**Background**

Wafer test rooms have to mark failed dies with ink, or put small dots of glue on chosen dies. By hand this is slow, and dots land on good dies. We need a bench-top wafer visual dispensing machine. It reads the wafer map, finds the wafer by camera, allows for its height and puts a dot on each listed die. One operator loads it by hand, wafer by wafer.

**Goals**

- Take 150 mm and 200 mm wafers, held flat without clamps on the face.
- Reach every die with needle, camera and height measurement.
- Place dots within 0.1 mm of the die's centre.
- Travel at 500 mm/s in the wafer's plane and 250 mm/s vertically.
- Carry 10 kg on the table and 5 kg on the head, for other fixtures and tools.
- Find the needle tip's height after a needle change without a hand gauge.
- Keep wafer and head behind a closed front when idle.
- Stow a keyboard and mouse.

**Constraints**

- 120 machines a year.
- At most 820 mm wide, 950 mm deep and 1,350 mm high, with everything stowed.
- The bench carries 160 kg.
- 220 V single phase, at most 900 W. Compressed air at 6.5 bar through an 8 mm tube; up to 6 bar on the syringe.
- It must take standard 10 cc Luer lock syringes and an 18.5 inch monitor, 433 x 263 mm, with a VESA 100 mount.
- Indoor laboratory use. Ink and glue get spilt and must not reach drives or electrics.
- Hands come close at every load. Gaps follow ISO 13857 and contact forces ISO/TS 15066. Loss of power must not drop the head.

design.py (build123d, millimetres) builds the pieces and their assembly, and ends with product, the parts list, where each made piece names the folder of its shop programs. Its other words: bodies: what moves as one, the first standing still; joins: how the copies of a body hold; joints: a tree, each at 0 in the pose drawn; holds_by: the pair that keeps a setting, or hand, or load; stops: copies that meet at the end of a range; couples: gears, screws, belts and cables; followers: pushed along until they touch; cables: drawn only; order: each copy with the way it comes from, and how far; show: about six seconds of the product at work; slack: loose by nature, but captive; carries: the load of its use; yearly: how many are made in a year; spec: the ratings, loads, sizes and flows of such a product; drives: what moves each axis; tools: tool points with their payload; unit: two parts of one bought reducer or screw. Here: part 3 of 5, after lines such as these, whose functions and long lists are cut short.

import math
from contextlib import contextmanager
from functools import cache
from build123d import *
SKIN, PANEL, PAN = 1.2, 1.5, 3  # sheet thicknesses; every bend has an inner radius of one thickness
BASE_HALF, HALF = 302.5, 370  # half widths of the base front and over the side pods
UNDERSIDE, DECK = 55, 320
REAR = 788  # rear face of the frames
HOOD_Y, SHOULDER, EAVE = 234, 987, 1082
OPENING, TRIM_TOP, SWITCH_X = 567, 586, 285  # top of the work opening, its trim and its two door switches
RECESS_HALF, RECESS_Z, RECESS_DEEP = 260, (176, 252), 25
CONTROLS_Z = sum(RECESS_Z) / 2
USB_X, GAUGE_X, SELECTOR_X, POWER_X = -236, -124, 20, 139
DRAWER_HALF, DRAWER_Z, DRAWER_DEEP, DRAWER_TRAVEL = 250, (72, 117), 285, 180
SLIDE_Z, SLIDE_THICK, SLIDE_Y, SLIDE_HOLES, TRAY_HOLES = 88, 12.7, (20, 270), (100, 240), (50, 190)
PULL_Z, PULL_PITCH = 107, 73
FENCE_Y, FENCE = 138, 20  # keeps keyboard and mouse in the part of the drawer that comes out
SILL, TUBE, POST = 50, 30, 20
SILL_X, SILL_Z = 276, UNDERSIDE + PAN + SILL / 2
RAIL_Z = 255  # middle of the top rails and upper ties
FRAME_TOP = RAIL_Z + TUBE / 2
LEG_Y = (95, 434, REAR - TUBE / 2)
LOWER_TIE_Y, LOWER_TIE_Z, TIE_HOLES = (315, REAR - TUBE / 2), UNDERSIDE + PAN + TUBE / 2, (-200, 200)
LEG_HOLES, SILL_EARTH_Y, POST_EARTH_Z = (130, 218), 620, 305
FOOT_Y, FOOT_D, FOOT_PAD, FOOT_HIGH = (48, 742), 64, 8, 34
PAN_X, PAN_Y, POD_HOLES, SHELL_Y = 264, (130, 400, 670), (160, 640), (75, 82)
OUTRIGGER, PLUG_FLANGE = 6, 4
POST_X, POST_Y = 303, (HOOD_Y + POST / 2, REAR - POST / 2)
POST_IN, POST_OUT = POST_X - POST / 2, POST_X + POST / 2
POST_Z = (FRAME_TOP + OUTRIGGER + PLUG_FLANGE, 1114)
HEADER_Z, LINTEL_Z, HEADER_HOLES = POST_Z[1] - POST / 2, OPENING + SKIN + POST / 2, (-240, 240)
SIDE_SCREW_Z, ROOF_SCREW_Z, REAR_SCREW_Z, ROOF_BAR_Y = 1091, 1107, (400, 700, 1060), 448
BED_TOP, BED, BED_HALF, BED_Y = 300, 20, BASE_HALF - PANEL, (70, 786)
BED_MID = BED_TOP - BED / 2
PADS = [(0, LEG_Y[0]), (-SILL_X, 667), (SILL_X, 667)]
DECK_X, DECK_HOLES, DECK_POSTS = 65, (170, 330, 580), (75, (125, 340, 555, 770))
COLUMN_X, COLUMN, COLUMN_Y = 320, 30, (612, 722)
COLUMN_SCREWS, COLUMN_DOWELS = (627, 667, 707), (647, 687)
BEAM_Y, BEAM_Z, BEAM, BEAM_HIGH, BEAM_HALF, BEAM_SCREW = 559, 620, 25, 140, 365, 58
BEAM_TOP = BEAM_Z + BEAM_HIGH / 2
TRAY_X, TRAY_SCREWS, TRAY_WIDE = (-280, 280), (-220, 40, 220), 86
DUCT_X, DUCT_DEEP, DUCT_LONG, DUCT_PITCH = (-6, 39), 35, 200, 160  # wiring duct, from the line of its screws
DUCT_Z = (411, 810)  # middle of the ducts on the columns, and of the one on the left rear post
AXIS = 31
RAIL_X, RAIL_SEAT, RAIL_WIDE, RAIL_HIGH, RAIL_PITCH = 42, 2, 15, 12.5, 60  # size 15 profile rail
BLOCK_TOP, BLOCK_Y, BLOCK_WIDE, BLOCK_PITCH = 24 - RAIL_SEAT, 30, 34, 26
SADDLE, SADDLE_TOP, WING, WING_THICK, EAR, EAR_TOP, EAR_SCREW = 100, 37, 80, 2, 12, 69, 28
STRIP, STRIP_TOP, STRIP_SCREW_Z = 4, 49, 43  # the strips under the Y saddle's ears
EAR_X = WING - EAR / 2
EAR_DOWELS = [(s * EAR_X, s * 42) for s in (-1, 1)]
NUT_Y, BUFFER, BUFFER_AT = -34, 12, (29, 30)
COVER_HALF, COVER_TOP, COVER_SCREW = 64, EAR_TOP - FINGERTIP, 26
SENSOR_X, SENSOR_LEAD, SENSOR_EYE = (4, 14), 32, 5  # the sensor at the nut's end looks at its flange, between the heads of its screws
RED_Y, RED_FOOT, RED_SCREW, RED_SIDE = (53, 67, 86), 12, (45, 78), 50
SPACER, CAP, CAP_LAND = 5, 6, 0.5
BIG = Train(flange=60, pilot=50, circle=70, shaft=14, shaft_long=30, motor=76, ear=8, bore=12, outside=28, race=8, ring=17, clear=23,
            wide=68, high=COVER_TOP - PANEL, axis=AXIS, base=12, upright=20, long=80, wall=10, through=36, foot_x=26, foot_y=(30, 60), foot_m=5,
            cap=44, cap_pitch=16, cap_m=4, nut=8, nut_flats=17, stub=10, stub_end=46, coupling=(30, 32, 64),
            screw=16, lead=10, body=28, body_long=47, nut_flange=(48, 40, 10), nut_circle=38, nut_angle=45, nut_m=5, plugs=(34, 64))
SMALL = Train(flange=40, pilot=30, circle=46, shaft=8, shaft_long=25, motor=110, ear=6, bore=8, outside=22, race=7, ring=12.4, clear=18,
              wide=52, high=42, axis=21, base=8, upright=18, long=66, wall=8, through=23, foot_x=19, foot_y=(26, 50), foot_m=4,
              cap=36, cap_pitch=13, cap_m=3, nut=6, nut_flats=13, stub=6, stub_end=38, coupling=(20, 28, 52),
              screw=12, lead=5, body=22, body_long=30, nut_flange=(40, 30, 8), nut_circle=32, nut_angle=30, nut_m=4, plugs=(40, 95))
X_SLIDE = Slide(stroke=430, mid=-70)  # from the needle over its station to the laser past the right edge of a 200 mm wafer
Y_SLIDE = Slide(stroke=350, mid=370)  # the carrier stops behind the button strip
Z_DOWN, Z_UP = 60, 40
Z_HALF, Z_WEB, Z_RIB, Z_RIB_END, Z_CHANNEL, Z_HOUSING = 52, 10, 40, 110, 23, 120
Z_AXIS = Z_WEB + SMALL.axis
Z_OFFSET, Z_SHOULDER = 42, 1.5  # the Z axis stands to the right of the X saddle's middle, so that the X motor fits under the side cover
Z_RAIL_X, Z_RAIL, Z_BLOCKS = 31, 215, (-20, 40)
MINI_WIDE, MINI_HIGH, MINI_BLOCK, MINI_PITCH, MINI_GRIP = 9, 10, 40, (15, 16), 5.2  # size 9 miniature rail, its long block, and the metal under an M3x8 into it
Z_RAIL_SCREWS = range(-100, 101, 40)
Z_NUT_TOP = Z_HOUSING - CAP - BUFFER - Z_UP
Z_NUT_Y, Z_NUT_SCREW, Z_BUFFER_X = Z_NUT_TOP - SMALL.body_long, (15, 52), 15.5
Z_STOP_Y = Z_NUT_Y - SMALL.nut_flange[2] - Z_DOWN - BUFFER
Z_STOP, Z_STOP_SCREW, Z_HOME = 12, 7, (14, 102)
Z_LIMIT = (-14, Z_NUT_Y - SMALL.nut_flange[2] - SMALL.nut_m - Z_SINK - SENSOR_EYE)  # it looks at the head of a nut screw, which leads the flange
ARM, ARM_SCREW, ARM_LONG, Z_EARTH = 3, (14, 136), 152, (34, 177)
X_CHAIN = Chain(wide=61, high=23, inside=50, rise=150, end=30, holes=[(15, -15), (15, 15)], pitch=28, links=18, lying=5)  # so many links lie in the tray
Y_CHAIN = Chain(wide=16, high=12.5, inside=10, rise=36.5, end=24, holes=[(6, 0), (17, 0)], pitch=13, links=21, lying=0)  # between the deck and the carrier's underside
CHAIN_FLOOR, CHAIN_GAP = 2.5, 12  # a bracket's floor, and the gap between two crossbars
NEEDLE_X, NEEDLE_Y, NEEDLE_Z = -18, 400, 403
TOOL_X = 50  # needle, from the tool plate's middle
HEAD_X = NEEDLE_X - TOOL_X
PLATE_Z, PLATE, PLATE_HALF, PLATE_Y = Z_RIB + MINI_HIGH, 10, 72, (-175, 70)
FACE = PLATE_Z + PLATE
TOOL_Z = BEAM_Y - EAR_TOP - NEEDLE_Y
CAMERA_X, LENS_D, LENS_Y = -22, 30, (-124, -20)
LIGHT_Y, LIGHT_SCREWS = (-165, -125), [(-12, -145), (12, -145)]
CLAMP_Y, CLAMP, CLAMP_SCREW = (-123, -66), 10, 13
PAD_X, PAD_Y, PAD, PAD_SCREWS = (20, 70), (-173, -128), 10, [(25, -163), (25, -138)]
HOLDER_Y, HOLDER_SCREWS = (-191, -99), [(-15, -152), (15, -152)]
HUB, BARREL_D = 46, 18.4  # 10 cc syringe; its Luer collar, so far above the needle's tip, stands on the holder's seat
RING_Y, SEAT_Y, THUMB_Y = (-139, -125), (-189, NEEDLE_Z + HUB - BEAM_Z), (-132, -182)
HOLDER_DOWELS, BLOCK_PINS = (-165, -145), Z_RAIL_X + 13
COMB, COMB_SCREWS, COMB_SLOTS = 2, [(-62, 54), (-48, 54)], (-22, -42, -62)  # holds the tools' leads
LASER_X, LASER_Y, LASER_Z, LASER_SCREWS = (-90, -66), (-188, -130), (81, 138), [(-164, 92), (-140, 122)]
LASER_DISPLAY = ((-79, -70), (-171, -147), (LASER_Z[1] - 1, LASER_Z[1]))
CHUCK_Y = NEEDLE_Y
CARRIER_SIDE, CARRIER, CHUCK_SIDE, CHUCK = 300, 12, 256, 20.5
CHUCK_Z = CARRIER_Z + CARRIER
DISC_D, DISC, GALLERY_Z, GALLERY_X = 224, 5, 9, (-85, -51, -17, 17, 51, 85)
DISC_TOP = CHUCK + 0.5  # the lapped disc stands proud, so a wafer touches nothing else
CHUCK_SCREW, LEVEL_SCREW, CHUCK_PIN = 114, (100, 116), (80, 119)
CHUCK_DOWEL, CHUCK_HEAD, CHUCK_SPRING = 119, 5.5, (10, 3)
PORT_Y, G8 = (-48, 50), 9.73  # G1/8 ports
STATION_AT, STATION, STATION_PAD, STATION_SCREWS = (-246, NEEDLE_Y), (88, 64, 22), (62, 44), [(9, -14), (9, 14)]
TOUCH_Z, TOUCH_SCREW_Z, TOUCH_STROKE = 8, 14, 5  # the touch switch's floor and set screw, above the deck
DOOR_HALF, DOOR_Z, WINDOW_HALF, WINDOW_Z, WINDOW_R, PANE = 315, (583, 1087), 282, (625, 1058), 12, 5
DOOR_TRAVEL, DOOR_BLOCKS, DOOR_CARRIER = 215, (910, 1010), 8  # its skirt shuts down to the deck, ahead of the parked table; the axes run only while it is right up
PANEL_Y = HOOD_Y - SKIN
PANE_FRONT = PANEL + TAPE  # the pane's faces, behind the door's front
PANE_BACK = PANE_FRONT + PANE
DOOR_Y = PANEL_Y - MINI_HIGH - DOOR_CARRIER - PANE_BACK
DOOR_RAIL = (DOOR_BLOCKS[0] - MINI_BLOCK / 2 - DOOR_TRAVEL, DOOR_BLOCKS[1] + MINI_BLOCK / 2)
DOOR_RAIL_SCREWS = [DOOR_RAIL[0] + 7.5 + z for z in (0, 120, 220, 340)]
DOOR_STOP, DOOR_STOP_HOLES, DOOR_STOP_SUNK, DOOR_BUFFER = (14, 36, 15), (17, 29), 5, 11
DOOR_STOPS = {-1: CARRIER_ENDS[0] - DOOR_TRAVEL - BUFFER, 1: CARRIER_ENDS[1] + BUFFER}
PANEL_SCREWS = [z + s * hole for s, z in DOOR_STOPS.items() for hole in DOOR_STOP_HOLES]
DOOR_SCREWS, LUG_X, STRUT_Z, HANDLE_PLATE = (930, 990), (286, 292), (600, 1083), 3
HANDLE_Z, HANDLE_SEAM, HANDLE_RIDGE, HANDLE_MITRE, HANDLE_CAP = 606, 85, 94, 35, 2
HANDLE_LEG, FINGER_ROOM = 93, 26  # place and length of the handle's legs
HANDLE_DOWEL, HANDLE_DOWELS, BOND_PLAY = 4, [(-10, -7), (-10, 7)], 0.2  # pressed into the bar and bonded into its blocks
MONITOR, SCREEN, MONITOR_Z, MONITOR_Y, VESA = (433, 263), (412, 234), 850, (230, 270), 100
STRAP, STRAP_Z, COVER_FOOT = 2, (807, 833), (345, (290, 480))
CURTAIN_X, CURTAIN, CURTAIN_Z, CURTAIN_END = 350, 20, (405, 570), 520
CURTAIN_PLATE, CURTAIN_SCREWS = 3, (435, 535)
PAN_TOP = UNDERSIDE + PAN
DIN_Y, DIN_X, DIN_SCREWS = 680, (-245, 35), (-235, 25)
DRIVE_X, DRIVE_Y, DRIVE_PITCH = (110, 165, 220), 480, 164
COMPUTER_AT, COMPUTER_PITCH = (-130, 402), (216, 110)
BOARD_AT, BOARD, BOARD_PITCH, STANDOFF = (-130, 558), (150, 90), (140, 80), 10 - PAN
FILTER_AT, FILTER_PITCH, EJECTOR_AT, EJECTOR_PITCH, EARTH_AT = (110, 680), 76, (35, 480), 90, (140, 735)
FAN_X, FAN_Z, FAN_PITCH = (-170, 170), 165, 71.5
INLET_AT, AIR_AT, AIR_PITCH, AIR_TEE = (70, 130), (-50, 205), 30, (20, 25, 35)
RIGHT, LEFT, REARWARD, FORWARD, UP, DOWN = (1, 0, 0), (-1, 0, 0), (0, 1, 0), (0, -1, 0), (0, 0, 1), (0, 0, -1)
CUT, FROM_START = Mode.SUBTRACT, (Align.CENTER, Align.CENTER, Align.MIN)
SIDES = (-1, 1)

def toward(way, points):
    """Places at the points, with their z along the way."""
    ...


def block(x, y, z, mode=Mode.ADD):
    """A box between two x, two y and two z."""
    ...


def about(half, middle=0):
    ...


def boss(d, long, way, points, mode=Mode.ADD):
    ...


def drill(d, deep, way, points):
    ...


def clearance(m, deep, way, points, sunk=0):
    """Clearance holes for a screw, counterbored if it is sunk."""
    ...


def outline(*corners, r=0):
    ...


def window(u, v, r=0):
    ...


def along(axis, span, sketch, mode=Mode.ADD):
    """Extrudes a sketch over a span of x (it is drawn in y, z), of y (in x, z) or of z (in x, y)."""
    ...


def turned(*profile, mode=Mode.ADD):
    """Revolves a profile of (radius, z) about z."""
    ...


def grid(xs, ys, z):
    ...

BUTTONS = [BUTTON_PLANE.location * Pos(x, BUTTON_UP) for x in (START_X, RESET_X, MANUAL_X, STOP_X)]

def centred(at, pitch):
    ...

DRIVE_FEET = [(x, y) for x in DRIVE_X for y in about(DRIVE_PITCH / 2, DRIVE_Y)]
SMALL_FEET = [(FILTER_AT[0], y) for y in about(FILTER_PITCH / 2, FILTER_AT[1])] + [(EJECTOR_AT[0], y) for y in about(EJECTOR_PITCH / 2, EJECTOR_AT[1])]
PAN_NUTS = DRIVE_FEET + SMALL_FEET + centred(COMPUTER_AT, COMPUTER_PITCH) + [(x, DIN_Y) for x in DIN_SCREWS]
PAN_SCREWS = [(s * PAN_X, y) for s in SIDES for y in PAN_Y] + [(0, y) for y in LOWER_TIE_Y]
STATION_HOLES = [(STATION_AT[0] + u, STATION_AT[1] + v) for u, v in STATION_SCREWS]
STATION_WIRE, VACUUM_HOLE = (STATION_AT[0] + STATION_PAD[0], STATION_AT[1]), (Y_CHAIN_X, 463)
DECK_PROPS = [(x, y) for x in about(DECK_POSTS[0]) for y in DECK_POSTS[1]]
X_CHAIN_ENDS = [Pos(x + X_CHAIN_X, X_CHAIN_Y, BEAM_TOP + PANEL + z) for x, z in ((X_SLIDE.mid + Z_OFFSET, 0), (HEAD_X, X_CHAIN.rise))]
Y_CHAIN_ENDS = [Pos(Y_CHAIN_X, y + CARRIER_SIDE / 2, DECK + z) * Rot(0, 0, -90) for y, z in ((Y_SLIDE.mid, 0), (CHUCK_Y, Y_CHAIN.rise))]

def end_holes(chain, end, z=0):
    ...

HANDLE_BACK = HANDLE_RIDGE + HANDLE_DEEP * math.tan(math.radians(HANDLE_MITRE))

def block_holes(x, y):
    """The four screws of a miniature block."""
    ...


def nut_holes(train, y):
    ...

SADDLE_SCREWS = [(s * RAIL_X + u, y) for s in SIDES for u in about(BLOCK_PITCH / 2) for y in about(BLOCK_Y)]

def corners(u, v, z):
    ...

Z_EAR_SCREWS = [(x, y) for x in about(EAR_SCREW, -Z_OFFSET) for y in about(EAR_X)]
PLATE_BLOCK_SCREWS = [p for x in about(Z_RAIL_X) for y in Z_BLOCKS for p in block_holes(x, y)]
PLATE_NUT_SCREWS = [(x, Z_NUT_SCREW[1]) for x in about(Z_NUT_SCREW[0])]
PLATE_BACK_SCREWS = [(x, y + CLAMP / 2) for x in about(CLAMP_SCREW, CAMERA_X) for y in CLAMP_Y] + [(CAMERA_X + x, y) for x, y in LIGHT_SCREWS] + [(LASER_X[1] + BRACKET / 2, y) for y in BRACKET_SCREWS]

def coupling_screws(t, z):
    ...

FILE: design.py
def air_cap():
    """A quarter turn hooks it under the barrel's flange, against the 120 N of 6 bar."""
    with BuildPart() as part:
        turned((2, 152), (17.7, 152), (17.7, 150), (13, 150), (13, 147), (21, 147), (21, 157), (2, 157))
        block(about(21), about(5), (147, 157), Mode.INTERSECT)
        turned((2, 140), (BARREL_D / 2 - 1.2, 140), (BARREL_D / 2 - 1.2, 152), (12, 152), (12, 160), (5, 162), (5, 172), (2, 172))
    return part.part


def luer_extension():
    with BuildPart() as part:
        turned((1, 19), (2, 19), (2, 24), (4, 24), (4, HUB), (2, HUB), (2, 41), (1, 41))
    return part.part


def needle():
    with BuildPart() as part:
        turned((0.25, 0), (0.41, 0), (0.41, 10), (1.3, 10), (3.7, 21), (3.7, 24), (2, 24), (2, 18), (0.25, 12))
    return part.part


def lens():
    long, r = LENS_Y[1] - LENS_Y[0], LENS_D / 2
    with BuildPart() as part:
        turned((0, 3), (11, 3), (11, 0), (r, 0), (r, 20), (r - 1, 20), (r - 1, 23), (r, 23), (r, 40), (r - 1, 40), (r - 1, 43), (r, 43), (r, long), (12.7, long), (12.7, long + 4), (0, long + 4))  # C-mount
    return part.part


def camera():
    with BuildPart() as part:
        along("z", (0, 48), window(about(14.5), about(14.5), 2))
        block(about(7), about(6), (48, 60))
        drill(25.4, 6, UP, [(0, 0, 0)])
    return part.part


def coaxial_light():
    """The origin is on the lens' axis."""
    back = FACE - TOOL_Z
    with BuildPart() as part:
        block(about(20.5), LIGHT_Y, (back, 22))
        block(about(20.5), about(0.25, LIGHT_Y[1] - 3), (21.5, 22), CUT)  # seam of its lid
        drill(24, LIGHT_Y[1] - LIGHT_Y[0], REARWARD, [(0, LIGHT_Y[0], 0)])
        drill(4, 8, UP, [(*p, back) for p in LIGHT_SCREWS])
    return part.part


def light_knob():
    with BuildPart() as part:
        turned((0, 0), (5.5, 0), (5.5, 3), (4.5, 4), (0, 4))
    return part.part


def height_sensor():
    with BuildPart() as part:
        along("x", LASER_X, window(LASER_Y, LASER_Z, 3))
        block(*LASER_DISPLAY, CUT)
        block((LASER_X[0] + 4, LASER_X[1] - 4), (LASER_Y[0], LASER_Y[0] + 1), (LASER_Z[0] + 6, LASER_Z[1] - 6), CUT)  # beam window
        boss(6, 1, UP, [(-74.5, -179, LASER_Z[1])])  # keys
        along("z", (LASER_Z[1], LASER_Z[1] + 1), window(about(6.5, -77), about(3, -140), 2.8))
        boss(3, 0.5, UP, grid([-82], (-178, -172, -158, -151), LASER_Z[1]))  # lamps
        block(about(0.2, LASER_X[0] + 3.5), LASER_Y, (LASER_Z[1] - 0.5, LASER_Z[1]), CUT)  # seam of its side cover
        boss(9, 8, REARWARD, [(sum(LASER_X) / 2, LASER_Y[1], LASER_Z[0] + 9)])
        clearance(3, LASER_X[1] - LASER_X[0], RIGHT, [(LASER_X[0], *p) for p in LASER_SCREWS])
    return part.part


def sensor_display():
    with BuildPart() as part:
        block(*LASER_DISPLAY)
    return part.part


# ======== Bought electrics and air parts
def din_rail():
    with BuildPart() as part:  # EN 60715, 35 x 7.5
        along("x", DIN_X, outline((-17.5, 7.5), (-17.5, 6.5), (-13.5, 6.5), (-13.5, 0), (13.5, 0), (13.5, 6.5), (17.5, 6.5), (17.5, 7.5), (12.5, 7.5), (12.5, 1), (-12.5, 1), (-12.5, 7.5)))
        clearance(4, 1, UP, grid(DIN_SCREWS, [0], 0))
    return part.part


def din_device(wide, long, shoulder, high, poles):
    """A case that clips on the rail, with a row of terminals on each shoulder."""
    with BuildPart() as part:
        block(about(wide / 2), about(long / 2), (4.5, shoulder))
        block(about(wide / 2), about(long / 2 - 18), (shoulder, high))
        block(about(wide / 2), about(17.5), (6.5, 7.5), CUT)
        block(about(wide / 2), about(16.5), (4.5, 6.5), CUT)
        with Locations((0, 0, shoulder)), GridLocations(wide / poles, long - 8, poles, 2):
            Cylinder(2, 4, mode=CUT)
    return part.part


def footed(wide, long, high, pitch):
    block(about(wide / 2), about(long / 2), (0, high))
    block(about(wide / 2), about(pitch / 2 + 6), (0, 2))
    clearance(4, 2, UP, grid([0], about(pitch / 2), 0))


DRIVE_PLUGS = {"mains": (3, 56), "motor": (3, 22), "encoder": (3, -18), "pulses": (3, -52), "control": (-13, 56), "torque off": (-13, -52)}
DRIVE_HIGH, COMPUTER_PLUGS = 125, range(-90, 91, 20)


@cache
def servo_drive():
    with BuildPart() as part:
        footed(40, 150, DRIVE_HIGH - 10, DRIVE_PITCH)
        for z in range(12, 100, 10):
            block((-20, -10), about(75), (z, z + 6), CUT)  # heat sink
        for x, y in DRIVE_PLUGS.values():
            block(about(8 if x > 0 else 5, x), about(13, y), (DRIVE_HIGH - 10, DRIVE_HIGH))
    return part.part


def computer():
    with BuildPart() as part:
        block(about(100), about(70), (0, 62))
        block(about(COMPUTER_PITCH[0] / 2 + 6), about(70), (0, 2))
        for x in range(-92, 93, 8):
            block(about(2, x), about(70), (52, 62), CUT)  # fins
        for x in COMPUTER_PLUGS:
            block(about(8, x), (70, 86), (22, 46))
        clearance(4, 2, UP, [(*p, 0) for p in centred((0, 0), COMPUTER_PITCH)])
    return part.part


def mains_filter():
    with BuildPart() as part:
        footed(46, 62, 32, FILTER_PITCH)
    return part.part


def ejector():
    with BuildPart() as part:
        footed(24, 76, 45, EJECTOR_PITCH)
        boss(12, 10, UP, grid([0], (-28, -9, 9, 28), 45))
    return part.part


@cache
def fan_frame():
    with BuildPart() as part:
        along("z", (0, 25), window(about(40), about(40), 4))
        drill(77, 22, DOWN, [(0, 0, 25)])
        drill(76, 3, UP, [(0, 0, 0)])
        block(about(39), about(2), (0, 3))
        block(about(2), about(39), (0, 3))
        boss(32, 22, UP, [(0, 0, 0)])
        with Locations((0, 0, 13)), PolarLocations(25, 7):
            Box(22, 20, 1.2, rotation=(40, 0, 0))
        clearance(4, 25, UP, corners(FAN_PITCH / 2, FAN_PITCH / 2, 0))
    return part.part


def mains_inlet():
    with BuildPart() as part:
        along("z", (0, 5), window(about(25), about(29), 5))
        block(about(13.5), about(23.5), (-32, 0))
        along("z", (-12, 5), outline((-12, -20), (12, -20), (12, -9), (7, -4), (-7, -4), (-12, -9)), CUT)  # IEC 60320 C14
        block(about(9), (6, 20), (5, 8))  # main switch
        clearance(3, 5, UP, grid((-20, 20), [0], 0))
    return part.part


def air_regulator():
    """The origin is on the rear panel's face, at the outlet that passes through it."""
    with BuildPart() as part:
        block(about(21), about(20), (0, 42))
        boss(34, 70, FORWARD, [(0, -20, 22)])  # bowl
        boss(28, 36, REARWARD, [(0, 20, 22)])  # knob
        boss(15, 16, DOWN, [(0, 0, 0)])
        drill(6, 14, UP, [(0, 0, -16)])  # 6 mm push-in outlet
        boss(15, 18, RIGHT, [(21, 0, 22)])
        drill(8, 12, LEFT, [(39, 0, 22)])  # 8 mm push-in inlet
        drill(4, 9, UP, grid(about(AIR_PITCH / 2), [0], 0))
    return part.part


def air_tee():
    """In the regulator's frame: a stem, a straight branch and a side branch."""
    side, branch, end = AIR_TEE
    with BuildPart() as part:
        boss(6, branch, DOWN, [(0, 0, -2)])
        boss(12, 17, UP, [(0, 0, -end)])
        boss(11, side, RIGHT, [(0, 0, -branch)])
        drill(4, end, DOWN, [(0, 0, 0)])
        drill(3.8, side, RIGHT, [(0, 0, -branch)])
    return part.part


@cache
def earth_lug():
    with BuildPart() as part:
        Cylinder(4.5, 1, align=FROM_START)
        block((3, 9), about(2.5), (0, 1))
        block((9, 16), about(2.5), (0, 5))
        drill(4.3, 1, UP, [(0, 0, 0)])
    return part.part


# ======== Where each copy stands, in the order of assembly
AT, BODIES, JOINS, STEPS = {}, {"frame": []}, [], [[]]
WORLD = Location()
Y_FRAME = Pos(0, Y_SLIDE.mid, BED_TOP)
X_FRAME = Plane((X_SLIDE.mid, BEAM_Y, BEAM_Z), x_dir=DOWN, z_dir=FORWARD).location
Z_FRAME = Plane((HEAD_X, BEAM_Y - EAR_TOP, BEAM_Z), x_dir=RIGHT, z_dir=FORWARD).location
Y_NOW, X_NOW = CHUCK_Y - Y_SLIDE.mid, HEAD_X - Z_OFFSET - X_SLIDE.mid  # each saddle, from mid-stroke
ON_Y, FACING, REAR_FACING, OVER = Rot(-90, 0, 0), Rot(90, 0, 0), Rot(-90, 0, 180), Rot(180, 0, 0)


def spot(frame, *point):
    return [round(v, 2) for v in (frame * Pos(*point)).position]


def heading(frame, way):
    return [round(v, 4) for v in (frame * Pos(*way)).position - frame.position]


def put(piece, places, body="frame", frame=WORLD):
    """Adds copies of a piece to a body, and gives their names."""
    have = AT.setdefault(piece, [])
    names = [f"{piece}-{len(have) + k + 1}" for k in range(len(places))]
    have += [frame * p for p in places]
    BODIES.setdefault(body, []).extend(names)
    return names


def step(names, way=None, travel=0, frame=WORLD, path=None, **words):
    move = {"path": path} if path else {"from": heading(frame, way), "travel": travel} if way else {}
    STEPS[-1].append({"put": names, **move, **words})
    return names


def fit(piece, places, way=None, travel=0, body="frame", frame=WORLD):
    return step(put(piece, places, body, frame), way, travel, frame)


def screws(kind, way, points, body="frame", frame=WORLD):
    """Screws that point along the way, with their heads on the points."""
    back = tuple(-v for v in way)
    return fit(kind, toward(back, points), back, int(kind.rpartition("x")[2]) + 12, body, frame)


def join(how, first, second):
    JOINS.extend([a, b, how] for a, b in zip(first, second if len(second) > 1 else second * len(first)))


@contextmanager
def bench(name, way, travel, frame=WORLD, path=None):
    """What is fitted inside is built aside, and then goes in as one."""
    STEPS.append([])
    yield
    steps = STEPS.pop()
    STEPS[-1].append({"group": name, "steps": steps})
    step([f"@{name}"], way, travel, frame, path)


def at(points):
    return [Pos(*p) for p in points]


def rivet_nuts(m, way, points, tube):
    """Set after the frame is coated, so that each bites bare steel and earths the skin that is screwed to it."""
    back = tuple(-v for v in way)
    join("crimp", fit(f"Rivet nut M{m}", toward(back, points), back, 12), [tube])


def locate(pieces, pair, way=UP, body="frame", frame=WORLD, kinds=("Dowel", "Diamond pin")):
    """Presses in a round and a diamond pin. The diamond is relieved toward the dowel, so both go into holes whose distance is a little off."""
    line = Vector(pair[1]) - Vector(pair[0])
    pins = [name for kind, p in zip(kinds, pair) for name in fit(kind, [Plane(p, x_dir=line, z_dir=way).location], way, 25, body, frame)]
    join("press", pins, pieces)


def fit_chain_end(name, chain, end, screw, body="frame"):
    fit(name, [Pos()], UP, 30, body, end)
    screws(screw, DOWN, [(*p, CHAIN_FLOOR) for p in chain.holes], body, end)


def fit_duct(place):
    fit("Wiring duct", [Pos()], REARWARD, 40, frame=place)
    fit("Button screw M4x10", toward(REARWARD, [(0, 1.5, z) for z in about(DUCT_PITCH / 2)]), REARWARD, 48, frame=place)


def earth_point(frame, screw="Button screw M4x12", body="frame"):
    """A ring terminal on a screw of its own; the frame's z points away from the metal."""
    fit("Toothed washer", [Pos()], UP, 10, body, frame)
    fit("Earth lug", [Pos(0, 0, 0.5)], UP, 10, body, frame)
    if screw:
        screws(screw, DOWN, [(0, 0, 1.5)], body, frame)


EARTHS = {
    "pan": Pos(*EARTH_AT, PAN_TOP),
    "base": Plane((SILL_X - SILL / 2, SILL_EARTH_Y, SILL_Z), x_dir=UP, z_dir=LEFT).location,
    "hood": Plane((POST_OUT, POST_Y[1], POST_EARTH_Z), x_dir=FORWARD, z_dir=RIGHT).location,
    "carriage": Z_FRAME * Pos(*Z_EARTH, Z_WEB),
}

def base_frame():
    sills = fit("Left sill", [Pos(-SILL_X, 0, SILL_Z)]) + fit("Right sill", [Pos(SILL_X, 0, SILL_Z)], UP, 60)
    ties = fit("Lower tie", at(grid([0], LOWER_TIE_Y, LOWER_TIE_Z)), UP, 60)
    legs = fit("Leg", at(grid(about(SILL_X), LEG_Y, SILL_Z + SILL / 2)), UP, 40)
    bushes = fit("Foot bush", at(grid(about(SILL_X), FOOT_Y, SILL_Z - SILL / 2)), DOWN, 35)
    rails = fit("Top rail", at(grid(about(SILL_X), [0], RAIL_Z)), UP, 40)
    uppers = fit("Upper tie", at(grid([0], LEG_Y[::2], RAIL_Z)), UP, 40)
    pads = fit("Bed pad", [Pos(*p, FRAME_TOP) for p in PADS], UP, 30)
    turns = {(-1, 0): Rot(0, 180, 0), (-1, 1): Rot(0, 0, 180), (1, 0): Rot(), (1, 1): OVER}
    riggers = fit("Outrigger", [Pos(s * POST_X, POST_Y[k], FRAME_TOP + OUTRIGGER / 2) * turn for (s, k), turn in turns.items()], UP, 20)
    for k in (0, 1):  # TIG
        join("weld", ties + legs[3 * k : 3 * k + 3] + bushes[2 * k : 2 * k + 2], [sills[k]])
        join("weld", uppers + legs[3 * k : 3 * k + 3] + riggers[2 * k : 2 * k + 2] + [pads[k + 1]], [rails[k]])
    join("weld", pads[:1], uppers[:1])
    for k, s in enumerate(SIDES):
        rivet_nuts(4, UP, grid([s * PAN_X], PAN_Y, PAN_TOP), sills[k])
        rivet_nuts(4, (-s, 0, 0), grid([s * (SILL_X + SILL / 2)], (SHELL_Y[0], *POD_HOLES), SILL_Z), sills[k])
        rivet_nuts(4, (s, 0, 0), grid([s * (SILL_X - SILL / 2)], SLIDE_HOLES, SLIDE_Z) + [spot(EARTHS["base"], 0, 0, 0)] * k, sills[k])
        rivet_nuts(4, FORWARD, [(s * SILL_X, REAR, z) for z in LEG_HOLES], legs[3 * k + 2])
        rivet_nuts(4, UP, [(0, LOWER_TIE_Y[k], PAN_TOP)], ties[k])
    for tie, z in ((ties[1], LOWER_TIE_Z), (uppers[1], RAIL_Z)):
        rivet_nuts(4, FORWARD, grid(TIE_HOLES, [REAR], z), tie)
    with bench("floor", DOWN, 20):
        pan = fit("Floor pan", [Pos(0, 0, UNDERSIDE)])
        join("press", fit("Clinch nut", [Pos(*p, UNDERSIDE) * OVER for p in PAN_NUTS], DOWN, 10), pan)
        join("press", fit("Board standoff", [Pos(*p, UNDERSIDE) for p in centred(BOARD_AT, BOARD_PITCH)], DOWN, 15), pan)
        join("press", fit("Earth stud", [Pos(*EARTH_AT, UNDERSIDE)], DOWN, 15), pan)
    screws("Button screw M4x12", UP, [(*p, UNDERSIDE) for p in PAN_SCREWS])
    for k, (x, y, _) in enumerate(grid(about(SILL_X), FOOT_Y, 0)):
        with bench(f"foot {k + 1}", DOWN, 45):
            foot = fit("Foot", [Pos(x, y, FOOT_PAD)])
            join("glue", fit("Foot pad", [Pos(x, y, 0)], DOWN, 10), foot)
            join("glue", fit("Foot stem", [Pos(x, y, FOOT_PAD + FOOT_HIGH + 43)], UP, 25), foot)  # threadlocker
            fit("Foot locknut", [Pos(x, y, UNDERSIDE - 6)], UP, 45)


DIN = {"Terminals": (-205, 48, 60, 40, 46, 8), "Breaker": (-160, 36, 84, 52, 76, 2), "Contactor": (-115, 45, 78, 64, 88, 4),
       "Safety relay": (-66, 45, 100, 90, 116, 8), "Power supply": (-20, 40, 125, 98, 116, 4), "Earth terminals": (10, 18, 60, 40, 46, 3)}


def electrics():
    rail = fit("DIN rail", [Pos(0, DIN_Y, PAN_TOP)], UP, 250)
    screws("Button screw M4x8", DOWN, grid(DIN_SCREWS, [DIN_Y], PAN_TOP + 1))
    for name, (x, *_) in DIN.items():
        join("clamp", fit(name, [Pos(x, DIN_Y, PAN_TOP)], RIGHT, 80 - x), rail)  # each has its spring clip
    fit("Servo drive", at(grid(DRIVE_X, [DRIVE_Y], PAN_TOP)), UP, 250)
    fit("Computer", [Pos(*COMPUTER_AT, PAN_TOP)], UP, 250)
    fit("Mains filter", [Pos(*FILTER_AT, PAN_TOP)], UP, 250)
    fit("Ejector", [Pos(*EJECTOR_AT, PAN_TOP)], UP, 250)
    screws("Button screw M4x8", DOWN, [(*p, PAN_TOP + 2) for p in DRIVE_FEET + SMALL_FEET + centred(COMPUTER_AT, COMPUTER_PITCH)])
    earth_point(EARTHS["pan"], screw=None)
    fit("Locknut M4", [Pos(0, 0, 1.5)], UP, 15, frame=EARTHS["pan"])
    earth_point(EARTHS["base"])
    fit("Interface board", [Pos(*BOARD_AT, PAN_TOP + STANDOFF)], UP, 250)
    screws("Button screw M3x6", DOWN, [(*p, PAN_TOP + STANDOFF + 1.6) for p in centred(BOARD_AT, BOARD_PITCH)])


def drawer():
    face = SILL_X - SILL / 2
    for s, turn in ((-1, Rot(0, 180, 0)), (1, Rot())):
        place = [Pos(s * face, 0, SLIDE_Z) * turn]
        step(put("Drawer slide", place) + put("Drawer runner", place, "drawer"), (-s, 0, 0), 30)
        screws("Button screw M4x12", (s, 0, 0), grid([s * (face - 1.2)], SLIDE_HOLES, SLIDE_Z))
    with bench("drawer", FORWARD, 300):
        tray = fit("Drawer", [Pos()], body="drawer")
        join("weld", fit("Drawer fence", [Pos(0, FENCE_Y, DRAWER_Z[0] + PANEL)], UP, 50, "drawer"), tray)  # spot welds
        step(put("Pull plate", [Pos(0, 0, PULL_Z)], "drawer") + put("Pull bail", [Pos(0, 0, PULL_Z)], "bail"), FORWARD, 20)
        screws("Button screw M3x5", FORWARD, grid(about(PULL_PITCH / 2), [PANEL], PULL_Z - 7), "drawer")
    for s in SIDES:
        screws("Button screw M4x8", (s, 0, 0), grid([s * (face - SLIDE_THICK - PANEL)], TRAY_HOLES, SLIDE_Z), "drawer")
    for name, x in (("Keyboard", -55), ("Mouse", 160)):  # both lie in the part that comes out
        join("rests", step(put(name, [Pos(x, 75, DRAWER_Z[0] + PANEL)], "drawer"), path=[[0, 0, 60], [0, -200, 0]]), tray)


def fixed_end(t, prefix, frame, still, rotor, screw):
    """Housing, bearing pair, locknut, coupling and motor on a ball screw; the frame's origin is on its shoulder."""
    label = lambda name: prefix + (name.lower() if prefix else name)
    with bench(f"{rotor} housing", REARWARD, t.stub_end + 20, frame):
        fit(label("Drive housing"), [Pos(0, 0, -t.axis)], body=still, frame=frame)
        for y in (t.race, 0):
            place = [Pos(0, y, 0) * ON_Y]
            step(put(label("Thrust outer ring"), place, still, frame) + put(label("Thrust inner ring"), place, rotor, frame), FORWARD, 25, frame)
        fit(label("Bearing cap"), [Pos()], FORWARD, 15, still, frame)
        screws(f"Button screw M{t.cap_m}x{3 * t.cap_m if t is BIG else 10}", REARWARD, [(x, -CAP, z) for x, z in t.cap_holes], still, frame)
    fit(label("Bearing spacer"), [Pos(0, t.pair, 0) * ON_Y], REARWARD, t.long, rotor, frame)
    fit(label("Shaft locknut"), [Pos(0, t.nut_y, 0) * ON_Y], REARWARD, t.long, rotor, frame)
    coupler = fit(label("Coupling"), [Pos()], REARWARD, t.long, rotor, frame)
    motor = step(put(label("Servo motor"), [Pos(0, t.long, 0)], still, frame) + put(label("Motor rotor"), [Pos(0, t.long, 0)], rotor, frame), REARWARD, 40, frame)
    screws("Cap screw M4x16" if t is BIG else "Cap screw M4x12", FORWARD, [(x, t.long + t.ear, z) for x, z in t.motor_holes], still, frame)
    screws("Cap screw M3x8", DOWN, coupling_screws(t, 3), rotor, frame)
    join("clamp", screw + motor[1:], coupler)
    return motor


AXES = {}


def linear_axis(name, slide, prefix, frame, now, body, base):
    """Rails, sensors and the complete drive of X or Y, on the bed or the beam."""
    rotor, centre, end = f"{name} screw", frame * Pos(0, 0, AXIS), slide.end
    label = lambda piece: prefix + (piece.lower() if prefix else piece)
    buffers = lambda y, turn: [Pos(x, y, BUFFER_AT[1]) * turn for x in about(BUFFER_AT[0])]
    fit(label("Profile rail"), at(grid(about(RAIL_X), [0], -RAIL_SEAT)), UP, 30, frame=frame)
    screws("Cap screw M4x16", DOWN, grid(about(RAIL_X), slide.rail_holes, RAIL_HIGH - 5.3 - RAIL_SEAT), frame=frame)
    for s in SIDES:
        fit("Rail block", at(grid(about(RAIL_X), [now + s * BLOCK_Y], -RAIL_SEAT)), (0, s, 0), slide.rail / 2 - s * now, body, frame)
    fit("Limit sensor", [Pos(SENSOR_X[0], slide.sensors[0]) * Rot(0, 0, 180), Pos(SENSOR_X[1], slide.sensors[1])], UP, 20, frame=frame)
    screws("Button screw M3x6", DOWN, [(x, y, 2.5) for x, y in zip(SENSOR_X, slide.sensors)], frame=frame)
    for pair in (slide.dowels[:2], slide.dowels[2:]):  # they set drive housing and end block on one line
        locate(base, [(*p, -8) for p in pair], frame=frame)
    with bench(f"{name} drive", UP, 90, frame):
        screw, nut_ = put(label("Ball screw"), [Pos(0, end, 0) * ON_Y], rotor, centre), put("Ball nut", [Pos(0, now + NUT_Y, 0)], body, centre)
        step(screw + nut_)
        saddle = fit("Saddle", [Pos(0, now, 0)], REARWARD, end + 110 - now, body, frame)
        screws("Cap screw M5x20", REARWARD, nut_holes(BIG, now + NUT_Y - BIG.nut_flange[2]), body, centre)
        locate(saddle, [(x, now + y, EAR_TOP - 8) for x, y in EAR_DOWELS], UP, body, frame)
        motor = fixed_end(BIG, "", centre * Pos(0, end, 0), "frame", rotor, screw)
        far = fit("Buffer", buffers(end, FACING), FORWARD, 15, frame=frame)
        place = [Pos(0, -end - 1, 0) * FACING]
        rings = step(put("Floating outer ring", place, frame=centre) + put("Floating inner ring", place, rotor, centre), FORWARD, 25, frame)
        join("press", rings[1:], screw)
        fit("Circlip", [Pos(0, -end - 9, 0) * FACING], LEFT, 15, rotor, centre)
        fit("End block", [Pos(0, -end, 0)], FORWARD, 25, frame=frame)
        near = fit("Buffer", buffers(-end, ON_Y), REARWARD, 15, frame=frame)
    screws("Cap screw M4x20", DOWN, [(x, now + y, SADDLE_TOP) for x, y in SADDLE_SCREWS], body, frame)
    screws("Cap screw M5x20", DOWN, [(x, end + y, BIG.base) for x, y in BIG.feet] + [(*p, BIG.base) for p in slide.end_screws], frame=frame)
    AXES[name] = dict(body=body, on="frame", frame=centre, range=[-slide.stroke / 2 - now, slide.stroke / 2 - now], lead=BIG.lead, screw=screw + nut_, motor=motor, stops=[saddle + near[:1], saddle + far[:1]])


DUCTS = [Pos(s * COLUMN_X, COLUMN_Y[1], DUCT_Z[0]) * Rot(0, 90 - 90 * s, 0) for s in SIDES] + [Pos(-POST_X, REAR - POST, DUCT_Z[1]) * Rot(0, 0, 180)]


def bed_and_bridge():
    bed = fit("Bed", [Pos(0, 0, BED_TOP)], UP, 40)
    screws("Cap screw M10x30", DOWN, [(*p, BED_TOP - 10.5) for p in PADS])
    linear_axis("y", Y_SLIDE, "", Y_FRAME, Y_NOW, "table", bed)
    fit("Red end", [Pos(0, RED_Y[0], BED_TOP)], UP, 70)
    screws("Cap screw M5x20", DOWN, grid(about(RED_SCREW[0]), [RED_SCREW[1]], BED_TOP + RED_FOOT))
    fit("Y cover", [Y_FRAME], UP, 80)
    screws("Button screw M4x8", DOWN, grid(about(COVER_SCREW), Y_SLIDE.cover_screws[1:], COVER_TOP), frame=Y_FRAME)
    for s in SIDES:
        screws("Button screw M4x8", (-s, 0, 0), [(s * COVER_HALF, sum(RED_Y[:2]) / 2, BED_TOP + RED_SIDE)])
    join("glue", screws("Set screw M5x20", DOWN, [(*p, BED_TOP + 12) for p in DECK_PROPS]), bed)  # threadlocker
    fit("Spacer post", [Pos(*p, BED_TOP) for p in STATION_HOLES + DECK_PROPS], UP, 20)
    aside = lambda s: [[20 * s, 0, 0], [0, 0, 100]]
    step(put("Left deck", [Pos()]), path=aside(-1))
    with bench("right deck", None, 0, path=aside(1)):
        deck = fit("Right deck", [Pos()])
        join("press", fit("Clinch nut", [p * OVER for p in at(end_holes(Y_CHAIN, Y_CHAIN_ENDS[0], -PANEL))], DOWN, 10), deck)
        fit("Deck elbow", [Pos(*VACUUM_HOLE, DECK)], UP, 25)
        fit("Gland nut", [Pos(*VACUUM_HOLE, DECK - PANEL - 6)], DOWN, 15)
    for s in SIDES:
        screws("Cap screw M4x8", (-s, 0, 0), grid([s * BASE_HALF], DECK_HOLES, BED_MID))
    for s in SIDES:  # after the decks, whose kerbs pass under the bare ears
        fit("Ear strip", [Pos(0, Y_NOW, 0) * Rot(0, 0, 90 - 90 * s)], (s, 0, 0), 20, "table", Y_FRAME)
        screws("Button screw M4x10", (-s, 0, 0), [(s * (WING + STRIP), Y_NOW + y, STRIP_SCREW_Z) for y in about(EAR_SCREW)], "table", Y_FRAME)
    fit_chain_end("Y chain", Y_CHAIN, Y_CHAIN_ENDS[0], "Button screw M4x8")
    fit("Needle station", [Pos(*STATION_AT, DECK)], UP, 30)
    screws("Cap screw M5x40", DOWN, [(*p, DECK + 11.5) for p in STATION_HOLES])
    touch = [Pos(*STATION_WIRE, DECK + TOUCH_Z)]
    step(put("Touch pad", touch) + put("Touch plunger", touch, "plunger"), UP, 20)
    screws("Set screw M4x10", FORWARD, [(STATION_WIRE[0], STATION_WIRE[1] + STATION[1] / 2, DECK + TOUCH_SCREW_Z)])
    for x in about(COLUMN_X):
        locate(bed, grid([x], COLUMN_DOWELS, BED_TOP - 8))
    columns = fit("Column", at(grid(about(COLUMN_X), [0], BED_TOP)), UP, 40)
    screws("Cap screw M8x35", UP, grid(about(COLUMN_X), COLUMN_SCREWS, BED_TOP - BED))
    locate(columns, grid(about(COLUMN_X), [BEAM_Y + BEAM + 8], BEAM_Z), FORWARD)
    for place in DUCTS[:2]:
        fit_duct(place)
    beam = fit("Beam", [X_FRAME * Pos(0, -X_SLIDE.mid, 0)], FORWARD, 40)
    screws("Cap screw M8x30", DOWN, grid(about(BEAM_SCREW), about(COLUMN_X, -X_SLIDE.mid), -10), frame=X_FRAME)
    with bench("cable tray", UP, 30):
        tray = fit("Cable tray", [Pos(0, BEAM_Y + BEAM / 2, BEAM_TOP)])
        join("press", fit("Clinch nut", [p * OVER for p in at(end_holes(X_CHAIN, X_CHAIN_ENDS[0], -PANEL))], DOWN, 10), tray)
        fit_chain_end("X chain", X_CHAIN, X_CHAIN_ENDS[0], "Button screw M4x8")
    screws("Button screw M4x8", DOWN, grid(TRAY_SCREWS, [BEAM_Y + BEAM / 2], BEAM_TOP + PANEL))
    linear_axis("x", X_SLIDE, "X ", X_FRAME, X_NOW, "carriage", beam)
    fit("X cover", [X_FRAME], FORWARD, 80)
    screws("Button screw M4x8", DOWN, grid(about(COVER_SCREW), X_SLIDE.cover_screws, COVER_TOP), frame=X_FRAME)


def z_axis():
    frame, centre, still = Z_FRAME, Z_FRAME * Pos(0, 0, Z_AXIS), "carriage"
    with bench("z axis", UP, 80, frame):
        base = fit("Z base", [Pos()], body=still, frame=frame)
        arm = fit("Cable arm", [Pos()], DOWN, 20, still, frame)
        screws("Button screw M4x12", UP, grid(about(ARM_SCREW[0]), [ARM_SCREW[1]], -ARM), still, frame)
        join("press", fit("Clinch nut", [p * OVER for p in at(end_holes(X_CHAIN, X_CHAIN_ENDS[1], -ARM))], DOWN, 10, still), arm)
        fit_chain_end("X chain end", X_CHAIN, X_CHAIN_ENDS[1], "Button screw M4x10", still)
        earth_point(EARTHS["carriage"], "Button screw M4x8", still)
        fit("Z rail", at(grid(about(Z_RAIL_X), [0], Z_RIB)), UP, 20, still, frame)
        screws("Cap screw M3x8", DOWN, grid(about(Z_RAIL_X), Z_RAIL_SCREWS, Z_RIB + 3), still, frame)
        for y in Z_BLOCKS[::-1]:
            fit("Mini block", at(grid(about(Z_RAIL_X), [y], Z_RIB)), FORWARD, y + 135, "head", frame)
        fit("Limit sensor", [Pos(*Z_HOME, Z_WEB), Pos(*Z_LIMIT, Z_WEB) * Rot(0, 0, 180)], UP, 50, still, frame)
        screws("Button screw M3x6", DOWN, [(*p, Z_WEB + 2.5) for p in (Z_HOME, Z_LIMIT)], still, frame)
        fit("Z stop", [Pos(0, Z_STOP_Y, Z_WEB)], UP, 50, still, frame)
        screws("Cap screw M4x40", DOWN, grid(about(Z_STOP_SCREW), [Z_STOP_Y - Z_STOP / 2], Z_RIB), still, frame)
        low = fit("Buffer", [Pos(Z_BUFFER_X, Z_STOP_Y, 0) * ON_Y], REARWARD, 15, still, centre)
        locate(base, [(x, Z_HOUSING + y, Z_WEB - 8) for x, y in SMALL.dowels], UP, still, frame)
        with bench("z drive", UP, 60, frame):
            screw, nut_ = put("Z ball screw", [Pos(0, Z_HOUSING, 0) * ON_Y], "z screw", centre), put("Z ball nut", [Pos(0, Z_NUT_Y, 0)], "head", centre)
            step(screw + nut_)
            fit("Z nut block", [Pos(0, Z_NUT_Y, 0)], REARWARD, 140, "head", centre)
            screws("Cap screw M4x16", REARWARD, nut_holes(SMALL, Z_NUT_Y - SMALL.nut_flange[2]), "head", centre)
            high = fit("Buffer", [Pos(Z_BUFFER_X, Z_NUT_TOP, 0) * ON_Y], REARWARD, 15, "head", centre)
            motor = fixed_end(SMALL, "Z ", centre * Pos(0, Z_HOUSING, 0), still, "z screw", screw)
        screws("Cap screw M4x16", DOWN, [(x, Z_HOUSING + y, Z_WEB + SMALL.base) for x, y in SMALL.feet], still, frame)
    screws("Cap screw M5x20", DOWN, [(*p, Z_WEB) for p in Z_EAR_SCREWS], still, frame)
    # Z needs its lowest 60 mm only over the needle station, in set-up; otherwise its lower limit sensor stops the drive before anything but the needle meets the chuck
    AXES["z"] = dict(body="head", on=still, frame=centre, range=[-Z_DOWN, Z_UP], after={"x": STATION_WIRE[0] - NEEDLE_X}, lead=SMALL.lead, screw=screw + nut_, motor=motor, stops=[nut_ + low, high + ["Z bearing cap-1"]])


def head():
    on = dict(body="head", frame=Z_FRAME)
    lens_axis, tip = Pos(CAMERA_X, 0, TOOL_Z), [Pos(NEEDLE_X, NEEDLE_Y, NEEDLE_Z)]
    with bench("tools", UP, 60, Z_FRAME):
        plate = fit("Tool plate", [Pos(0, 0, PLATE_Z)], **on)
        join("press", fit("Dowel", at(grid([BLOCK_PINS], Z_BLOCKS, FACE - 16)), UP, 25, **on), plate)
        locate(plate, grid([TOOL_X], HOLDER_DOWELS, FACE - 9), kinds=("Long dowel", "Long diamond pin"), **on)
        clamps = fit("Lens clamp", [lens_axis * Pos(0, y, 0) for y in CLAMP_Y], UP, 20, **on)
        step(put("Coaxial light", [lens_axis], **on) + put("Light knob", [lens_axis * Pos(0, -153, 22)], **on), UP, 20, Z_FRAME)
        fit("Laser bracket", [Pos(LASER_X[1], 0, FACE)], UP, 20, **on)
        screws("Cap screw M4x12", UP, [(*p, PLATE_Z + 4.5) for p in PLATE_BACK_SCREWS], **on)
        step(put("Height sensor", [Pos()], **on) + put("Sensor display", [Pos()], **on), LEFT, 20)
        screws("Cap screw M3x30", RIGHT, [(LASER_X[0], *p) for p in LASER_SCREWS], **on)
        fit("Holder pad", [Pos(0, 0, FACE)], UP, 25, **on)
        screws("Cap screw M4x20", DOWN, [(*p, FACE + PAD) for p in PAD_SCREWS], **on)
        fit("Syringe holder", [Pos(TOOL_X, 0, TOOL_Z)], UP, 20, **on)
        screws("Cap screw M3x12", DOWN, [(TOOL_X + x, y, FACE + PAD + 6) for x, y in HOLDER_SCREWS], **on)
    screws("Cap screw M3x8", DOWN, [(*p, PLATE_Z + MINI_GRIP) for p in PLATE_BLOCK_SCREWS], **on)
    screws("Cap screw M4x12", DOWN, [(*p, FACE - 4.5) for p in PLATE_NUT_SCREWS], **on)
    with bench("camera", UP, 120):
        barrel = fit("Lens", [lens_axis * Pos(0, LENS_Y[0], 0) * ON_Y], **on)
        fit("Camera", [lens_axis * Pos(0, LENS_Y[1], 0) * ON_Y], REARWARD, 15, **on)
    screws("Cap screw M4x30", LEFT, [(CAMERA_X + 20, y + CLAMP / 2, TOOL_Z + LENS_D / 2 + 5.5) for y in CLAMP_Y], **on)
    join("clamp", clamps, barrel)
    fit("Lead comb", [Pos(0, 0, FACE)], REARWARD, 40, **on)
    screws("Button screw M4x10", DOWN, [(*p, FACE + COMB) for p in COMB_SCREWS], **on)
    with bench("syringe", UP, 130):
        syringe_ = fit("Syringe", tip, body="head")
        join("press", fit("Piston", tip, UP, 60, "head"), syringe_)  # it wipes the wall, and follows the ink down as the barrel empties
        bayonet = {"at": spot(tip[0], 0, 0, 0), "axis": UP, "angle": 90}
        join("press", step(put("Air cap", tip, "head"), UP, 20, turn=bayonet), syringe_)  # its O-ring is not drawn
        extension = fit("Luer extension", tip, DOWN, 15, "head")
        join("press", syringe_ + fit("Needle", tip, DOWN, 15, "head"), extension)  # Luer tapers, whose locking threads are not drawn
    fit("Thumbscrew", [Pos(TOOL_X, y, TOOL_Z + r + 10) for y, r in zip(THUMB_Y, (BARREL_D / 2, 4))], UP, 20, **on)


def table():
    frame = Pos(0, CHUCK_Y, CHUCK_Z)
    on = dict(body="table", frame=frame)
    with bench("carrier", UP, 30):
        carrier = fit("Carrier", [Pos(0, 0, -CARRIER)], **on)
        locate(carrier, grid(about(CHUCK_DOWEL), [0], -8), **on)
        fit_chain_end("Y chain end", Y_CHAIN, Y_CHAIN_ENDS[1] * Pos(0, 0, Y_CHAIN.high) * OVER, "Button screw M4x10", "table")
    screws("Cap screw M5x16", DOWN, corners(EAR_X, EAR_SCREW, -5.5), **on)
    with bench("chuck", UP, 30):
        chuck = fit("Chuck", [Pos()], **on)
        join("glue", fit("Porous disc", [Pos(0, 0, DISC_TOP - DISC)], UP, 15, **on), chuck)  # the glue on the lands also seals zone from zone
        join("glue", screws("Plug M8x8", REARWARD, grid(GALLERY_X, [1.5 - CHUCK_SIDE / 2], GALLERY_Z), **on), chuck)  # thread sealant
        join("press", fit("Dowel", [Pos(*CHUCK_PIN, CHUCK - 10)], UP, 20, **on), chuck)
        for name, y in zip(("Zone valve", "Vacuum tee"), PORT_Y):
            fit(name, [Pos(CHUCK_SIDE / 2, y, GALLERY_Z)], RIGHT, 15, **on)
    screws("Levelling screw M5x20", DOWN, corners(*LEVEL_SCREW, 20), **on)
    # Disc springs hold each corner down with 190 N: 2.7 N m about its jack screw bends the face by 3 microns, and the tip bears 20 MPa
    fit("Disc spring stack", at(corners(CHUCK_SCREW, CHUCK_SCREW, CHUCK - CHUCK_HEAD - CHUCK_SPRING[1])), UP, 15, **on)
    screws("Cap screw M5x25", DOWN, corners(CHUCK_SCREW, CHUCK_SCREW, CHUCK - CHUCK_HEAD), **on)


DOOR = {}

def hood():
    guide = Plane((0, PANEL_Y, 0), x_dir=RIGHT, z_dir=FORWARD).location
    with bench("hood", UP, 700):
        front = fit("Front post", at(grid(about(POST_X), POST_Y[:1], POST_Z[0])))
        bars = fit("Header", [Pos(0, POST_Y[0], LINTEL_Z), Pos(0, POST_Y[0], HEADER_Z) * Rot(0, 0, 180)], FORWARD, 30)
        rails = fit("Roof rail", at(grid(about(POST_X), [sum(POST_Y) / 2], HEADER_Z)), REARWARD, 20)
        rear = fit("Rear post", at(grid(about(POST_X), POST_Y[1:], POST_Z[0])), REARWARD, 20)
        last = fit("Header", [Pos(0, POST_Y[1], HEADER_Z)], REARWARD, 30)
        middle = fit("Header", [Pos(0, ROOF_BAR_Y, HEADER_Z)], UP, 30)
        plugs = fit("Post plug", at(grid(about(POST_X), POST_Y, POST_Z[0])), DOWN, 25)
        for k in (0, 1):  # TIG
            join("weld", bars + [rails[k], plugs[2 * k]], [front[k]])
            join("weld", last + [rails[k], plugs[2 * k + 1]], [rear[k]])
            join("weld", middle, [rails[k]])
        for k, s in enumerate(SIDES):
            up = lambda x, y, heights: [(s * x, y, z) for z in heights]
            rivet_nuts(3, REARWARD, up(POST_X, HOOD_Y, DOOR_RAIL_SCREWS), front[k])
            rivet_nuts(4, REARWARD, up(POST_X, HOOD_Y, PANEL_SCREWS), front[k])
            rivet_nuts(4, FORWARD, up(POST_X, HOOD_Y + POST, STRAP_Z + CURTAIN_SCREWS), front[k])
            rivet_nuts(4, (s, 0, 0), up(POST_IN, POST_Y[0], STRUT_Z[:1]), front[k])
            rivet_nuts(4, (-s, 0, 0), up(POST_OUT, POST_Y[0], [SIDE_SCREW_Z, ROOF_SCREW_Z]), front[k])
            rivet_nuts(4, (-s, 0, 0), up(POST_OUT, POST_Y[1], [SIDE_SCREW_Z, ROOF_SCREW_Z] + [POST_EARTH_Z] * k), rear[k])
            rivet_nuts(4, FORWARD, up(POST_X, REAR, REAR_SCREW_Z), rear[k])
        rivet_nuts(4, REARWARD, [(-POST_X, REAR - POST, z) for z in about(DUCT_PITCH / 2, DUCT_Z[1])], rear[0])
        rivet_nuts(3, UP, grid(about(SWITCH_X), POST_Y[:1], LINTEL_Z - POST / 2), bars[0])
        rivet_nuts(4, FORWARD, grid(HEADER_HOLES, [HOOD_Y + POST], LINTEL_Z), bars[0])
        rivet_nuts(4, REARWARD, grid(HEADER_HOLES, [HOOD_Y], HEADER_Z), bars[1])
        fit("Monitor panel", [Pos()], FORWARD, 40)
        screws("Button screw M4x12", REARWARD, grid(HEADER_HOLES, [PANEL_Y], HEADER_Z))
        fit("Door rail", at(grid(about(POST_X), [sum(DOOR_RAIL) / 2], 0)), UP, 20, frame=guide)
        screws("Cap screw M3x12", DOWN, grid(about(POST_X), DOOR_RAIL_SCREWS, 3), frame=guide)
        for z in DOOR_BLOCKS:
            fit("Mini block", at(grid(about(POST_X), [z], 0)), REARWARD, DOOR_RAIL[1] + 22 - z, "door", guide)
        buffers = []
        for x in about(POST_X):
            for s, z in DOOR_STOPS.items():
                stop = guide * Pos(x, z) * Rot(0, 0, 90 - 90 * s)
                with bench(f"door stop {len(buffers) + 1}", FORWARD, 25):
                    fit("Door stop", [stop])
                    buffers += fit("Buffer", [Pos(0, 0, DOOR_BUFFER) * FACING], FORWARD, 15, frame=stop)
                screws("Cap screw M4x20", DOWN, grid([0], DOOR_STOP_HOLES, DOOR_STOP[2] - DOOR_STOP_SUNK), frame=stop)
        for s, name in ((-1, "Left door carrier"), (1, "Right door carrier")):
            carrier = fit(name, [Pos(s * POST_X, PANEL_Y - MINI_HIGH, 0)], FORWARD, 40, "door")
            screws("Button screw M3x8", DOWN, [(*p, MINI_HIGH + MINI_GRIP) for z in DOOR_BLOCKS for p in block_holes(s * POST_X, z)], "door", guide)
            x = s * (LUG_X[0] - 4)
            strut = step(put("Gas spring", [Pos(x, POST_Y[0], STRUT_Z[1])], "door") + put("Gas spring rod", [Pos(x, POST_Y[0], STRUT_Z[0])]), REARWARD, 40)
            screws("Cap screw M4x12", (s, 0, 0), [(x - s * 4, POST_Y[0], STRUT_Z[1])], "door")
            screws("Cap screw M4x30", (s, 0, 0), [(x - s * 11, POST_Y[0], STRUT_Z[0])])
        DOOR.update(holds=strut, stops=[carrier + [name] for name in buffers[2:]])
        with bench("monitor", REARWARD, 60):
            step(put("Monitor", [Pos(0, MONITOR_Y[0], MONITOR_Z)]) + put("Screen", [Pos(0, MONITOR_Y[0], MONITOR_Z)]))
            fit("Monitor strap", [Pos()], REARWARD, 40)
            screws("Button screw M4x8", FORWARD, [(x, MONITOR_Y[1] + STRAP, z) for x in about(VESA / 2) for z in about(VESA / 2, MONITOR_Z)])
        post_back = HOOD_Y + POST
        screws("Button screw M4x12", FORWARD, [(x, post_back + STRAP, z) for x in about(POST_X) for z in STRAP_Z])
        fit("Lintel trim", [Pos()], DOWN, 30)
        fit("Door switch", at(grid(about(SWITCH_X), POST_Y[:1], OPENING)), DOWN, 20)
        screws("Cap screw M3x16", UP, grid(about(SWITCH_X), POST_Y[:1], OPENING - 6))
        fit("Work light", [Pos(0, post_back, LINTEL_Z)], REARWARD, 30)
        screws("Button screw M4x12", FORWARD, grid(HEADER_HOLES, [post_back + 3], LINTEL_Z))
    screws("Cap screw M8x20", UP, grid(about(POST_X), POST_Y, FRAME_TOP))
    earth_point(EARTHS["hood"])
    fit_duct(DUCTS[2])
    for s, name in ((-1, "Curtain emitter"), (1, "Curtain receiver")):
        front, back = HOOD_Y + POST, HOOD_Y + POST + CURTAIN_PLATE
        with bench(name.lower(), (s, 0, 0), 80):
            fit("Curtain plate", [Pos(s * POST_X, (front + back) / 2, sum(CURTAIN_SCREWS) / 2) * Rot(0, 0, 90 - 90 * s)])
            fit(name, [Pos(s * CURTAIN_X, back, 0)], REARWARD, 20)
            screws("Button screw M4x8", REARWARD, [(s * CURTAIN_X, front, z) for z in CURTAIN_SCREWS])
        step(put("Button screw M4x12", toward(REARWARD, [(s * POST_X, back, z) for z in CURTAIN_SCREWS])), path=[[0, 36, 0], [90 * s, 0, 0]])
    with bench("door", FORWARD, 40):
        frame = fit("Door frame", [Pos(0, DOOR_Y, 0)], body="door")
        tape = fit("Glazing tape", [Pos(0, DOOR_Y + PANEL, 0)], REARWARD, 30, "door")
        fit("Pane washer", [Pos(x, DOOR_Y + PANE_FRONT, HANDLE_Z) * FACING for x in about(HANDLE_LEG)], REARWARD, 30, "door")  # as thick as the tape, so the handle's screws don't bend the pane
        pane = fit("Pane", [Pos(0, DOOR_Y + PANE_FRONT, 0)], REARWARD, 30, "door")
        join("glue", frame + pane, tape)  # an elastic bond: the tape's own acrylic adhesive
        join("glue", fit("Door magnet", at(grid(about(SWITCH_X + 4), [DOOR_Y + PANE_BACK], DOOR_Z[0] + 12.5)), REARWARD, 20, "door"), pane)
        fit("Handle leg", [Pos(x, DOOR_Y, HANDLE_Z) * FACING for x in about(HANDLE_LEG)], FORWARD, 20, "door")
        grip = Pos(0, DOOR_Y - FINGER_ROOM, HANDLE_Z)
        sine, cosine = (f(math.radians(HANDLE_MITRE)) for f in (math.sin, math.cos))
        with bench("handle", FORWARD, 20):
            handle = fit("Handle", [grip], body="door")
            for s in SIDES:
                outward = (s, 0, 0)
                dowels = fit("Handle dowel", toward(outward, [(s * (HANDLE_SEAM - 8), *p) for p in HANDLE_DOWELS]), outward, 20, "door", grip)
                join("press", dowels, handle)
                mitred = fit("Handle block", [Rot(0, 90 - 90 * s, 0)], outward, 20, "door", grip)
                join("glue", dowels, mitred)  # epoxy, cured with bar and blocks on their backs
                end = Plane((s * (HANDLE_BACK + cosine * HANDLE_CAP / 2), -sine * HANDLE_CAP / 2, 0), x_dir=(s * sine, cosine, 0), z_dir=(cosine, -s * sine, 0))
                join("glue", fit("Handle end", [grip * end.location], (s * cosine, -sine, 0), 10, "door"), mitred)
        fit("Handle plate", [Pos(0, DOOR_Y + PANE_BACK, HANDLE_Z)], REARWARD, 20, "door")
        screws("Cap screw M5x45", FORWARD, grid(about(HANDLE_LEG), [DOOR_Y + PANE_BACK + HANDLE_PLATE], HANDLE_Z), "door")
    for s in SIDES:
        screws("Button screw M3x8", (-s, 0, 0), [(s * DOOR_HALF, PANEL_Y - MINI_HIGH - DOOR_CARRIER / 2, z) for z in DOOR_SCREWS], "door")


RECESS = Pos(0, RECESS_DEEP, CONTROLS_Z) * FACING
CONTROLS = {"Start": BUTTONS[0], "Reset": BUTTONS[1], "Manual": BUTTONS[2], "Selector": RECESS * Pos(SELECTOR_X, 0), "Power": RECESS * Pos(POWER_X, 0)}


def through_panel(pieces, frame, thick):
    """A control that goes in from outside, and its ring nut from inside."""
    step([name for piece in pieces for name in put(piece, [frame])], UP, 45, frame)
    fit("Ring nut", [Pos(0, 0, -thick - 3)], DOWN, 40, frame=frame)
